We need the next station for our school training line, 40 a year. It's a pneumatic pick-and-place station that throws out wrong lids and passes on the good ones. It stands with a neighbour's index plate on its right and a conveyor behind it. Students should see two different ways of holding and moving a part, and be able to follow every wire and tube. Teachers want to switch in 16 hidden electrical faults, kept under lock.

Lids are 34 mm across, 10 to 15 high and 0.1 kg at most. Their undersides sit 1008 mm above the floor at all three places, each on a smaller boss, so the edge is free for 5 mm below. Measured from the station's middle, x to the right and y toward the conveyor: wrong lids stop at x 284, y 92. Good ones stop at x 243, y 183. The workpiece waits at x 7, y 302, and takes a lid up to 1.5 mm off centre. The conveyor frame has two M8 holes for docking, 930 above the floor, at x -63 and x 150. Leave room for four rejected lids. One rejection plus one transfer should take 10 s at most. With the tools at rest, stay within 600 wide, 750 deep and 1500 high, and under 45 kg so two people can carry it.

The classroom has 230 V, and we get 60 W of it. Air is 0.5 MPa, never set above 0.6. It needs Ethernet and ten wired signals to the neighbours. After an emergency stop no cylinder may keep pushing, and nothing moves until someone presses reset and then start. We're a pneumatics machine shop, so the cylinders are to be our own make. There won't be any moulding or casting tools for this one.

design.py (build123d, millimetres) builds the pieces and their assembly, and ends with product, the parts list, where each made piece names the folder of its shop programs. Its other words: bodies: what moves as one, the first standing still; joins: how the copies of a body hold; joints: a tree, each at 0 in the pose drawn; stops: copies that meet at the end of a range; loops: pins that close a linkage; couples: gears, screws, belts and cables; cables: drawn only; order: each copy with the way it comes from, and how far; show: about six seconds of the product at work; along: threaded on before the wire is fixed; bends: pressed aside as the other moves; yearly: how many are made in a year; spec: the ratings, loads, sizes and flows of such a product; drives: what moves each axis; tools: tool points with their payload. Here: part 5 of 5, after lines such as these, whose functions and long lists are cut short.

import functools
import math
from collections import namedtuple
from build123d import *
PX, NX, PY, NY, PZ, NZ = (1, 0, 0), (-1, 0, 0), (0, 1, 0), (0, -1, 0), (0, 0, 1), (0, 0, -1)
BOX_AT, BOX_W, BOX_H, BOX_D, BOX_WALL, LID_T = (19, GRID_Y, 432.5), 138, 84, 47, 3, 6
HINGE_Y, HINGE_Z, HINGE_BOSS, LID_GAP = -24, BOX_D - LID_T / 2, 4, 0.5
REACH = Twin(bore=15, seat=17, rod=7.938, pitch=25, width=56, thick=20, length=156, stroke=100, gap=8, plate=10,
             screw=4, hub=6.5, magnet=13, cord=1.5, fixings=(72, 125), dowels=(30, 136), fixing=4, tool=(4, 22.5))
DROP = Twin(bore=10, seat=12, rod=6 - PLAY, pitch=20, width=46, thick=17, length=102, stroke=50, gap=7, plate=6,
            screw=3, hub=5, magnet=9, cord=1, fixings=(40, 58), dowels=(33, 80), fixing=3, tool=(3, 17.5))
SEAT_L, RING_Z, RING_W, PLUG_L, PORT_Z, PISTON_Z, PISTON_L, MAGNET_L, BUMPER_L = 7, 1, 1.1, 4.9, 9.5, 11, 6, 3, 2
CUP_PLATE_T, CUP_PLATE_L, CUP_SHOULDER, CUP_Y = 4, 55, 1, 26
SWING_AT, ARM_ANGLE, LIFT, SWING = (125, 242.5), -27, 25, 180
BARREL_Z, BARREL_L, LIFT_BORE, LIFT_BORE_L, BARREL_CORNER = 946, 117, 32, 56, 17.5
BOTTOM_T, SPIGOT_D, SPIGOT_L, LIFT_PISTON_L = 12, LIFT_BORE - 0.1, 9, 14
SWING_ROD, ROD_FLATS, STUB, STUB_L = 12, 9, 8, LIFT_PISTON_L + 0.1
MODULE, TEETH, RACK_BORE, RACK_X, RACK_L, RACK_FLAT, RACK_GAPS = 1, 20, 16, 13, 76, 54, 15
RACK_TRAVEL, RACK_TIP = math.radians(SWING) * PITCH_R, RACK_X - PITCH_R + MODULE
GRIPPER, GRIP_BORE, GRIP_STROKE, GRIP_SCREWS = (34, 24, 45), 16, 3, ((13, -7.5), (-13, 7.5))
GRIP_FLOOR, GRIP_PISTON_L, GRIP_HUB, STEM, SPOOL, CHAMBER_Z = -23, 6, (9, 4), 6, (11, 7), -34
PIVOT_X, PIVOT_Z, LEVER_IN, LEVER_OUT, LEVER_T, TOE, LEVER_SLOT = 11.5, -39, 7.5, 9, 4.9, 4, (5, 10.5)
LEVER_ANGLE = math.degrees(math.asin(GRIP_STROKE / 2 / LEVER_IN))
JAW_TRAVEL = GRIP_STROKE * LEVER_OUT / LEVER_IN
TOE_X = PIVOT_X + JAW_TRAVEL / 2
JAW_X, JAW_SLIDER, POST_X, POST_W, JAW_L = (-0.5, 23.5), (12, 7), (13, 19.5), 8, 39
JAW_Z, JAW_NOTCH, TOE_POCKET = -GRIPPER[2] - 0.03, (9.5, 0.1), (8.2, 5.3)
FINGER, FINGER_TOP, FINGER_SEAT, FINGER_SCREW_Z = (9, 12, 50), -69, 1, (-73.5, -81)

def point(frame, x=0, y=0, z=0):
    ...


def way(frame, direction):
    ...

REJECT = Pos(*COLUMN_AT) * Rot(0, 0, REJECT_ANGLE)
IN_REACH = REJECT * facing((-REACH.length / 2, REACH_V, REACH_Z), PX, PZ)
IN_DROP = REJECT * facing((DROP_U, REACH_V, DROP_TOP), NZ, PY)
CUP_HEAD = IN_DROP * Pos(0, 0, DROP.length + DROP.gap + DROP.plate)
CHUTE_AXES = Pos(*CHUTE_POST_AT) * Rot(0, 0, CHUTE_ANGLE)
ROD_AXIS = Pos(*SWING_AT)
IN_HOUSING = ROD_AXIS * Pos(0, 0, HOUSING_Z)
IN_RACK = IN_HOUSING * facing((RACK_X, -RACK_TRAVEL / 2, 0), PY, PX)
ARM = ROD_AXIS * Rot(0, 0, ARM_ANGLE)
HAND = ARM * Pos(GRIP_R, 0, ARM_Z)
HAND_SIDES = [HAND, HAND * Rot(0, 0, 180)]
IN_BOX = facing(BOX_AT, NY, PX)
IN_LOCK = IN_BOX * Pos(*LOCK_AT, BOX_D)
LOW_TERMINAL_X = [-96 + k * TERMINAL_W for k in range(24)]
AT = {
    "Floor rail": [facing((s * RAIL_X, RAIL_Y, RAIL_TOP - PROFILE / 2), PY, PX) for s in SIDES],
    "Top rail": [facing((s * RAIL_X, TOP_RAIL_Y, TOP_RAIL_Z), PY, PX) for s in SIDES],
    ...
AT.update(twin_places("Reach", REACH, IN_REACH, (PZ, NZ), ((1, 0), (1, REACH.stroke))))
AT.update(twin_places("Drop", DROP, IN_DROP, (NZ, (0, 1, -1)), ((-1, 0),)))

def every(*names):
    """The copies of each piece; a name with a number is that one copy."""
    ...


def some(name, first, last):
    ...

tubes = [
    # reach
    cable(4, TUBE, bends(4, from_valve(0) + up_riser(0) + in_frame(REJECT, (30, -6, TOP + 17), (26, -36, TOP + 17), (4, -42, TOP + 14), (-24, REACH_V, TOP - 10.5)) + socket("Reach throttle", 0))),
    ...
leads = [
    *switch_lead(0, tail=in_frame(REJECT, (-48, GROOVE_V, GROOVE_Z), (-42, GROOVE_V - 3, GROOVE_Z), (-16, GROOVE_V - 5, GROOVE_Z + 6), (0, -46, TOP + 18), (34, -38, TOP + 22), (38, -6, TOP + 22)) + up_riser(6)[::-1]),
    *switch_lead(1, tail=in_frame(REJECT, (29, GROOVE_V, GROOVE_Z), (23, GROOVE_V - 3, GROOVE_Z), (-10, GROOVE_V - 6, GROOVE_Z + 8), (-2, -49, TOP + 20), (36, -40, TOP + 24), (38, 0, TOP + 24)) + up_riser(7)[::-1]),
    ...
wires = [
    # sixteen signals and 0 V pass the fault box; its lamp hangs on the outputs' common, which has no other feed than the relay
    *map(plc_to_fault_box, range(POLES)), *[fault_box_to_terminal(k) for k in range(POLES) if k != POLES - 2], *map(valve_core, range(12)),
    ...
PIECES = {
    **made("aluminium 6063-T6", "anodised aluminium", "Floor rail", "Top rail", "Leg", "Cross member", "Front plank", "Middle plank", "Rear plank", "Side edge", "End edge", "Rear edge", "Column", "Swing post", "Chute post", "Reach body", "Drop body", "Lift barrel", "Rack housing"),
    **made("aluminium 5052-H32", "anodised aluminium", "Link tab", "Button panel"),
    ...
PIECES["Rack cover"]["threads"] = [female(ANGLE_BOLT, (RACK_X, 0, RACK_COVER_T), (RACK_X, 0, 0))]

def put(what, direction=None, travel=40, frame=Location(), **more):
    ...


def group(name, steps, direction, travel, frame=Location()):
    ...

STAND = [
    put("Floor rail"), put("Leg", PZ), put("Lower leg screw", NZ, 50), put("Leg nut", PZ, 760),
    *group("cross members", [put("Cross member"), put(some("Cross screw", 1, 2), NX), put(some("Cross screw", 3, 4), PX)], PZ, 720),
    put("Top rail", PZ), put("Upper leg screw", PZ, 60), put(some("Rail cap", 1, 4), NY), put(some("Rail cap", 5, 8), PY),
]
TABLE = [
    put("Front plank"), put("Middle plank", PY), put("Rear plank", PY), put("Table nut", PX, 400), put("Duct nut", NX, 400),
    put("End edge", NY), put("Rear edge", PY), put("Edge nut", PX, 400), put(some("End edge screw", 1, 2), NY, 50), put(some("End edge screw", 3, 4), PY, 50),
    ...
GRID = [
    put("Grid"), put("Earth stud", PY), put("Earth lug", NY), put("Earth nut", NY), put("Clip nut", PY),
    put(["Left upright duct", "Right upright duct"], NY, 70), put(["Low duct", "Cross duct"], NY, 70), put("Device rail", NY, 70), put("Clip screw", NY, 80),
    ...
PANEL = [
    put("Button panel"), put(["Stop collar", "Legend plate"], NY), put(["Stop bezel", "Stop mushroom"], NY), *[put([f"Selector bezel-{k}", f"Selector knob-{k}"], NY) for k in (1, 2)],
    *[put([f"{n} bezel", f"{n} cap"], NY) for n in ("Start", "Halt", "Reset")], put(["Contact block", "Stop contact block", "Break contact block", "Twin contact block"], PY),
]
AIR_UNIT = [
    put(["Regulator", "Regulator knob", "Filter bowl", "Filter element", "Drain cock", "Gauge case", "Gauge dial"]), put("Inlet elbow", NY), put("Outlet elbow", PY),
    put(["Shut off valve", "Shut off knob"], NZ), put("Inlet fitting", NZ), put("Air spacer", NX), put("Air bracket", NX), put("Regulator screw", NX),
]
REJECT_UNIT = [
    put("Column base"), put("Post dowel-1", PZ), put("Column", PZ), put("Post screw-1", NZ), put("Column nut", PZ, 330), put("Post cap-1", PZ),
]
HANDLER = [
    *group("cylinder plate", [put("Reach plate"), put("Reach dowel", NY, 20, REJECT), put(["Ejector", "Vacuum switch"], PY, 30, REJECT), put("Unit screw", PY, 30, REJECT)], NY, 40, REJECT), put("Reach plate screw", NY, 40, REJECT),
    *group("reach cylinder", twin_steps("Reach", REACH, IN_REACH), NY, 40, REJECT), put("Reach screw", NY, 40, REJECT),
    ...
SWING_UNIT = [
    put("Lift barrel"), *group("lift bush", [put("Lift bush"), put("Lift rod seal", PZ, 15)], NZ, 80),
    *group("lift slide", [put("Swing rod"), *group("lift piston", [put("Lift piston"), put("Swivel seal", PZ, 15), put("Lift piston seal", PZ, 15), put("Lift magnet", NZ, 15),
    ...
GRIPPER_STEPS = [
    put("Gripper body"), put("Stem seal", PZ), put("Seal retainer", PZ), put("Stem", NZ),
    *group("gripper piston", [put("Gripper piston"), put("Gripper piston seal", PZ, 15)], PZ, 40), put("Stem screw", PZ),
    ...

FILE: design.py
ORDER = [
    *STAND, *group("table", TABLE, PZ, 40), put("Table screw", NZ, 60), *group("grid", GRID, NY, 200), put("Grid screw", NY),
    *[s for k in range(1, 5) for s in group(f"foot {k}", [put([f"Foot disc-{k}", f"Foot stud-{k}"]), put(f"Foot nut-{k}", PZ, 80), put(f"Foot washer-{k}", PZ, 80)], NZ, 80)],
    put(some("Foot washer", 5, 8), PZ), put(some("Foot nut", 5, 8), PZ),
    *group("panel", PANEL, NY, 60), put("Panel screw", NY), *group("air unit", AIR_UNIT, PX, 60), put("Air bracket screw", PX),
    put("Front duct", PZ, 50), put("Left duct", PZ, 50), put("Branch duct", PZ, 50), put("Valve rail", PZ, 50), put("Duct screw", PZ, 60),
    put(["Manifold", "Valve", "Valve plug"], PZ, 60), put("Silencer", NY, 12), put("Blanking plug", NY, 12),
    *group("column", REJECT_UNIT, PZ, 60), put(some("Base washer", 1, 2), PZ), put(some("Base screw", 1, 2), PZ),
    put("Riser duct", PX, 40, REJECT), put("Riser screw", PX, 40, REJECT),
    *group("chute support", [put("Chute base"), put("Chute dowel", PZ), put("Chute post", PZ), put("Chute post screw", NZ), put("Chute nut", PZ), put("Chute post cap", PZ)], PZ, 60),
    *group("swing support", [put("Swing base"), put("Post dowel-2", PZ), put("Swing post", PZ), put("Post screw-2", NZ), put("Post nut", PZ, 90), put("Post cap-2", PZ)], PZ, 60),
    put(some("Base washer", 3, 8), PZ), put(some("Base screw", 3, 8), PZ), *group("swing unit", SWING_UNIT, PZ, 130), put("Side plate screw", PX),
    *group("arm", [put("Arm"), put("Gripper dowel", NZ, 15)], PZ, 40), put("Pinch screw", NY, 40, ARM), *group("gripper", GRIPPER_STEPS, NZ, 40), put("Gripper screw", PZ), put("Tie mount", PZ),
    put("Chute", NY, 40, CHUTE_AXES), put("Chute screw", NY, 12, CHUTE_AXES), *HANDLER,
    # tubes and wires are laid now, and the ducts closed over them
    put(["Left upright cover", "Right upright cover"], NY), put(["Low cover", "Cross cover"], NY), put("Riser cover", PX, 30, REJECT), put("Front cover", PZ), put("Left cover", PZ), put("Branch cover", PZ),
]


def pairs(a, b, how):
    """Copy by copy; a single copy of b takes all of a."""
    first, second = every(a), every(b)
    return [[x, second[k % len(second)], how] for k, x in enumerate(first)]


def twin_slide(n):
    return every(*[f"{n} {what}" for what in ("end plate", "rod", "rod screw", "piston", "piston seal", "piston screw", "magnet", "bumper")])


JOINS = [
    *[[cap, f"{('Floor rail', 'Top rail')[k % 2]}-{k // 2 % 2 + 1}", "press"] for k, cap in enumerate(every("Rail cap"))],
    ["Post cap-1", "Column-1", "press"], ["Post cap-2", "Swing post-1", "press"], ["Chute post cap-1", "Chute post-1", "press"],
    *[join for n in ("Left upright", "Right upright", "Low", "Cross", "Front", "Left", "Branch", "Riser") for join in pairs(f"{n} cover", f"{n} duct", "snap")],
    *[[copy, "Device rail-2", "clamp"] for copy in every("Controller", "Signal module", "Network switch")],
    *[[copy, "Device rail-1", "clamp"] for copy in every("Power supply", "Breaker", "Earth terminal") + some("Terminal", 1, len(LOW_TERMINAL_X))],
    *[[copy, "Device rail-3", "clamp"] for copy in every("Terminal")[len(LOW_TERMINAL_X):] + every("Relay")], *pairs("Network plug", "Network switch", "clamp"),
    ["Manifold-1", "Valve rail-1", "clamp"],
    *pairs("Silencer", "Manifold", "press"), *pairs("Blanking plug", "Manifold", "press"),  # held by the collets of push-in ports
    *pairs("Case insert", "Fault case", "press"),  # knurled, and sunk in hot
    ["Post dowel-1", "Column base-1", "press"], ["Post dowel-2", "Swing base-1", "press"], ["Chute dowel-1", "Chute base-1", "press"],
    *pairs("Reach dowel", "Reach plate", "press"), *pairs("Adapter dowel", "Adapter", "press"), *pairs("Gripper dowel", "Arm", "press"), ["Earth stud-1", "Grid-1", "press"],
    ["Hose bush-1", "Rear edge-1", "press"], *pairs("Hose mount", "Rear plank", "glue"), *pairs("Upper lift bumper", "Lift piston", "glue"), *pairs("Lower lift bumper", "Lift piston", "glue"),
    ["Table bush-1", "Front plank-1", "press"], *[join for n in ("terminal", "switch", "lamp") for join in pairs(f"Fault {n}", "Fault board", "solder")],
    *[join for n in ("Reach", "Drop") for join in pairs(f"{n} switch", f"{n} body", "clamp") + pairs(f"{n} ring", f"{n} body", "snap") + pairs(f"{n} bumper", f"{n} rod", "press")],
    *pairs("Lift switch", "Lift barrel", "clamp"), *pairs("Swing switch", "Rack housing", "clamp"), ["Lift bush-1", "Lift barrel-1", "press"],
    *pairs("Rack piston", "Rack", "glue"), *pairs("Rack magnet", "Rack", "glue"), *pairs("Tie mount", "Arm", "glue"),
    *pairs("Bearing inner ring", "Pinion", "press"), *pairs("Bearing outer ring", "Rack housing", "press"),
    ["Arm-1", "Swing rod-1", "clamp"], ["Seal retainer-1", "Gripper body-1", "press"], ["Gripper ring-1", "Gripper body-1", "snap"], *pairs("Lever pin", "Gripper body", "press"),
    # anaerobic compound locks the screws that shake, and seals those that stand in the air's way
    *[join for n in ("Reach", "Drop") for a, b in (("piston screw", "rod"), ("rod screw", "rod"), ("port plug", "body")) for join in pairs(f"{n} {a}", f"{n} {b}", "glue")],
    ["Swivel screw-1", "Swing rod-1", "glue"], ["Stem screw-1", "Stem-1", "glue"],
]
BODIES = {
    "frame": [],
    "reach": twin_slide("Reach") + every("Adapter", "Adapter screw", "Adapter dowel") + [c for c in every(*[n for n in AT if n.startswith("Drop ")]) if c not in twin_slide("Drop")],
    "drop": twin_slide("Drop") + every("Cup plate", "Cup plate screw", "Cup stem", "Cup", "Cup nut", "Single barb", "Twin barb"),
    "rack": every("Rack", "Rack piston", "Rack piston seal", "Rack magnet"),
    "pinion": every("Pinion", "Bearing inner ring"),
    # the lift piston and its seals rise with the arm but swivel on the rod, so they don't swing with it
    "arm": every("Swing rod", "Lift piston", "Lift magnet", "Lift piston seal", "Swivel seal", "Swivel washer", "Swivel screw", "Arm", "Pinch screw", "Tie mount", "Gripper body", "Gripper screw", "Gripper plug", "Gripper plug seal",
                 "Upper lift bumper", "Lower lift bumper", "Gripper dowel", "Gripper ring", "Seal retainer", "Stem seal", "Lever pin", "Jaw guide", "Guide screw", "Jaw cover", "Jaw cover screw", "Gripper elbow"),
    "grip piston": every("Gripper piston", "Gripper piston seal", "Stem screw", "Stem"),
    **{f"lever {k}": [f"Lever-{k}"] for k in (1, 2)},
    **{f"jaw {k}": [f"Jaw-{k}", f"Finger-{k}", *some("Finger screw", 2 * k - 1, 2 * k)] for k in (1, 2)},
    "lid": every("Fault lid", "Lock barrel", "Lock nut"),
    "key": every("Lock plug", "Lock cam", "Cam screw"),
}


def joint(name, kind, on, moves, frame, xyz, axis, span, **more):
    return {"name": name, "type": kind, "on": on, "moves": moves, "at": point(frame, *xyz), "axis": way(frame, axis), "range": span, **more}


def force(bore, less=0):
    """Newtons on a piston at the working pressure."""
    return PRESSURE * math.pi / 4 * (bore ** 2 - less ** 2)


def drive(name, fixed, moving, rated, speed):
    return {"joint": name, "by": [fixed, moving], "rated": round(rated, 2), "peak": round(rated * TOP_PRESSURE / PRESSURE, 2), "speed": speed, "brake": False}


def air(port, chamber):
    return {"of": "air", "bar": 10 * TOP_PRESSURE, "in": port, "out": chamber, "bore": 2}


PRESSURE, TOP_PRESSURE = 0.5, 0.6  # MPa: as the regulator is set, and the most that it may be set to
LID_OPEN = 90
product = {
    "name": "Pneumatic pick-and-place training station (lid rejection and transfer)",
    "yearly": 40,
    "pieces": PIECES, "bodies": BODIES, "joins": JOINS,
    "joints": [
        joint("reach", "slide", "frame", "reach", IN_REACH, (0, 0, REACH.length), PZ, [0, REACH.stroke]),
        joint("drop", "slide", "reach", "drop", IN_DROP, (0, 0, DROP.length), PZ, [0, DROP.stroke]),
        joint("swing", "hinge", "frame", "pinion", IN_HOUSING, (0, 0, 0), PZ, [0, SWING]),
        joint("rack", "slide", "frame", "rack", IN_RACK, (0, 0, 0), PZ, [0, RACK_TRAVEL]),
        joint("lift", "slide", "pinion", "arm", IN_HOUSING, (0, 0, 0), PZ, [-LIFT, 0]),
        joint("grip", "slide", "arm", "grip piston", HAND, (0, 0, GRIP_FLOOR), PZ, [0, GRIP_STROKE]),
        *[joint(f"lever {k}", "hinge", "arm", f"lever {k}", side, (PIVOT_X, 0, PIVOT_Z), PY, [0, 2 * LEVER_ANGLE]) for k, side in enumerate(HAND_SIDES, 1)],
        *[joint(f"jaw {k}", "slide", "arm", f"jaw {k}", side, (TOE_X, 0, JAW_Z - JAW_SLIDER[1] / 2), NX, [0, JAW_TRAVEL]) for k, side in enumerate(HAND_SIDES, 1)],
        joint("lid", "hinge", "frame", "lid", IN_BOX, (0, HINGE_Y, HINGE_Z), PX, [0, LID_OPEN], after={"key": 90}, holds_by="hand"),
        joint("key", "hinge", "lid", "key", IN_LOCK, (0, 0, -LID_T / 2), PZ, [0, 90], holds_by=["Lock barrel-1", "Lock plug-1"]),
    ],
    "stops": [
        *[{"joint": n.lower(), "at": stop, "between": [f"{n} {a}-1", f"{n} {b}-1"]} for n, c in (("Reach", REACH), ("Drop", DROP)) for stop, a, b in ((0, "end plate", "stop cap"), (c.stroke, "bumper", "bush"))],
        # the angle screws set each end of the swing by 5 degrees either way, and their nuts lock them
        {"joint": "rack", "at": 0, "between": ["Rack-1", "Angle screw-1"]}, {"joint": "rack", "at": RACK_TRAVEL, "between": ["Rack-1", "Angle screw-2"]},
        {"joint": "lift", "at": 0, "between": ["Upper lift bumper-1", "Lift bush-1"]}, {"joint": "lift", "at": -LIFT, "between": ["Lower lift bumper-1", "Bottom cover-1"]},
        {"joint": "grip", "at": 0, "between": ["Gripper piston-1", "Seal retainer-1"]}, {"joint": "grip", "at": GRIP_STROKE, "between": ["Stem-1", "Gripper body-1"]},
        {"joint": "lid", "at": LID_OPEN, "between": ["Fault lid-1", "Fault case-1"]},
    ],
    "bends": [["Angle pad-1", "Rack-1"]],
    "couples": [{"follows": "swing", "drive": "rack", "ratio": SWING / RACK_TRAVEL, "between": ["Pinion-1", "Rack-1"]}],
    "loops": [{"type": "slot", "between": [body, f"lever {k}"], "at": point(AT["Lever"][k - 1], *toe), "axis": way(side, PY), "along": way(side, along)}
              for k, side in enumerate(HAND_SIDES, 1) for body, toe, along in (("grip piston", (-LEVER_IN, 0), PX), (f"jaw {k}", (0, -LEVER_OUT), PZ))],
    "drives": [
        drive("reach", "Reach body-1", "Reach piston-1", 2 * force(REACH.bore, REACH.rod), 300),
        drive("drop", "Drop body-1", "Drop piston-1", 2 * force(DROP.bore, DROP.rod), 200),
        drive("rack", "Rack housing-1", "Rack piston-1", force(RACK_BORE), 42),  # 1 N m and 240 degrees a second at the swing
        drive("lift", "Lift barrel-1", "Lift piston-1", force(LIFT_BORE, SWING_ROD), 150),
        drive("grip", "Gripper body-1", "Gripper piston-1", force(GRIP_BORE, STEM), 30),  # about 20 N at each fingertip, after the guide's friction
    ],
    "tools": [{"on": "Cup plate-1", "at": point(CUP_HEAD, 0, CUP_Y, 35), "payload_kg": 0.1}, {"on": "Jaw guide-1", "at": point(HAND, 0, 0, FINGER_TOP - FINGER[2] + 5), "payload_kg": 0.1}],
    # Supply rails:
    #   230 V 0.4 A     fused inlet (4 A) -> two-pole breaker (2 A) -> power supply, by sheathed cores of 1.5 mm2 in the ducts
    #   earth           2.5 mm2, one wire to a clamp: inlet and supply -> earth terminals -> the grid's stud; on through the rails' screws and the slot nuts' teeth to rails and stand
    #   24 V 2.5 A      power supply -> low terminals 1 and 2 -> controller (0.5 A), signal module, network switch (0.13 A), sensors, and the top terminals for the panel
    #   24 V switched   power selector -> safety relay -> the common of the controller's outputs, for the valves (0.1 A) and the dump valve (0.04 A)
    #   0.5 MPa         coupling -> shut-off valve -> filter-regulator -> dump valve -> two hoses 6 -> manifold
    # Stop: the mushroom or the selector drops the relay. All coils lose their feed, and the dump valve shuts the supply and vents the manifold, so no cylinder keeps its force.
    #   Releasing the mushroom starts nothing. Reset picks the relay up, but the controller, which saw its ready input fall, switches the dump valve's output on only at start; then the air returns slowly.
    # Outputs, each by a wire through the fault box, a terminal and a core of the valve cable:
    #   valve 1 reach, valve 2 drop, valve 3 ejector, valve 4 lift: one coil each, which opens the lower port; without it reach and drop draw in, the ejector stops and the arm rises
    #   valve 5 swing, valve 6 grip: two coils each, so they stay as they are; tubes 4 run from all through the table ducts
    # The dump valve has an output of its own, wired straight to it and not through the fault box.
    # Inputs of the signal module, each by its own lead through the ducts, a terminal and the fault box:
    #   reach back and out, drop up, vacuum, lift up and down, swing at the plate and at the pallet
    # Inputs of the controller, from the top terminals: start, halt (NC), auto/manual, reset and ready; the ten other top terminals take the signals to and from the neighbouring stations
    "cables": tubes + leads + wires,
    "order": ORDER,
    "show": [
        {"move": {"reach": REACH.stroke}, "seconds": 0.7}, {"move": {"drop": DROP.stroke}, "seconds": 0.4}, {"move": {"drop": 0}, "seconds": 0.4}, {"move": {"reach": 0}, "seconds": 0.7},
        {"move": {"drop": 35, "lift": -LIFT}, "seconds": 0.4}, {"move": {"grip": GRIP_STROKE}, "seconds": 0.2}, {"move": {"drop": 0, "lift": 0}, "seconds": 0.4},
        {"move": {"rack": RACK_TRAVEL}, "seconds": 1}, {"move": {"lift": -LIFT}, "seconds": 0.3}, {"move": {"grip": 0}, "seconds": 0.2}, {"move": {"lift": 0}, "seconds": 0.3}, {"move": {"rack": 0}, "seconds": 1},
    ],
    "spec": {
        "grams": 36000,
        "volts": 230, "watts": 60,
        "work": [
            {"drive": "rack", "by": "fluid", "out": "swing", "travel": SWING, "newtons": 800, "rated": round(force(RACK_BORE))},
            {"drive": "grip", "by": "fluid", "out": "jaw 1", "travel": JAW_TRAVEL, "newtons": 20, "rated": round(force(GRIP_BORE, STEM))},
        ],
        "flows": [
            *[air(point(AT[f"{n} throttle"][0], 0, 0, -5), point(frame, -c.pitch / 2, c.bore / 2 - 1, PORT_Z - 1)) for n, c, frame in (("Reach", REACH, IN_REACH), ("Drop", DROP, IN_DROP))],
            air(point(AT["Lift throttle"][0], 0, 0, -5), point(ROD_AXIS, 0, 0, BARREL_Z + SPIGOT_L + 5)),
            air(point(AT["Swing throttle"][1], 0, 0, -5), point(IN_RACK, 0, 0, RACK_L / 2 + 5)),
            air(point(AT["Gripper elbow"][0], 0, 0, -4.5), point(HAND, -5, 0, -SEAT_L - 3)),
        ],
    },
}
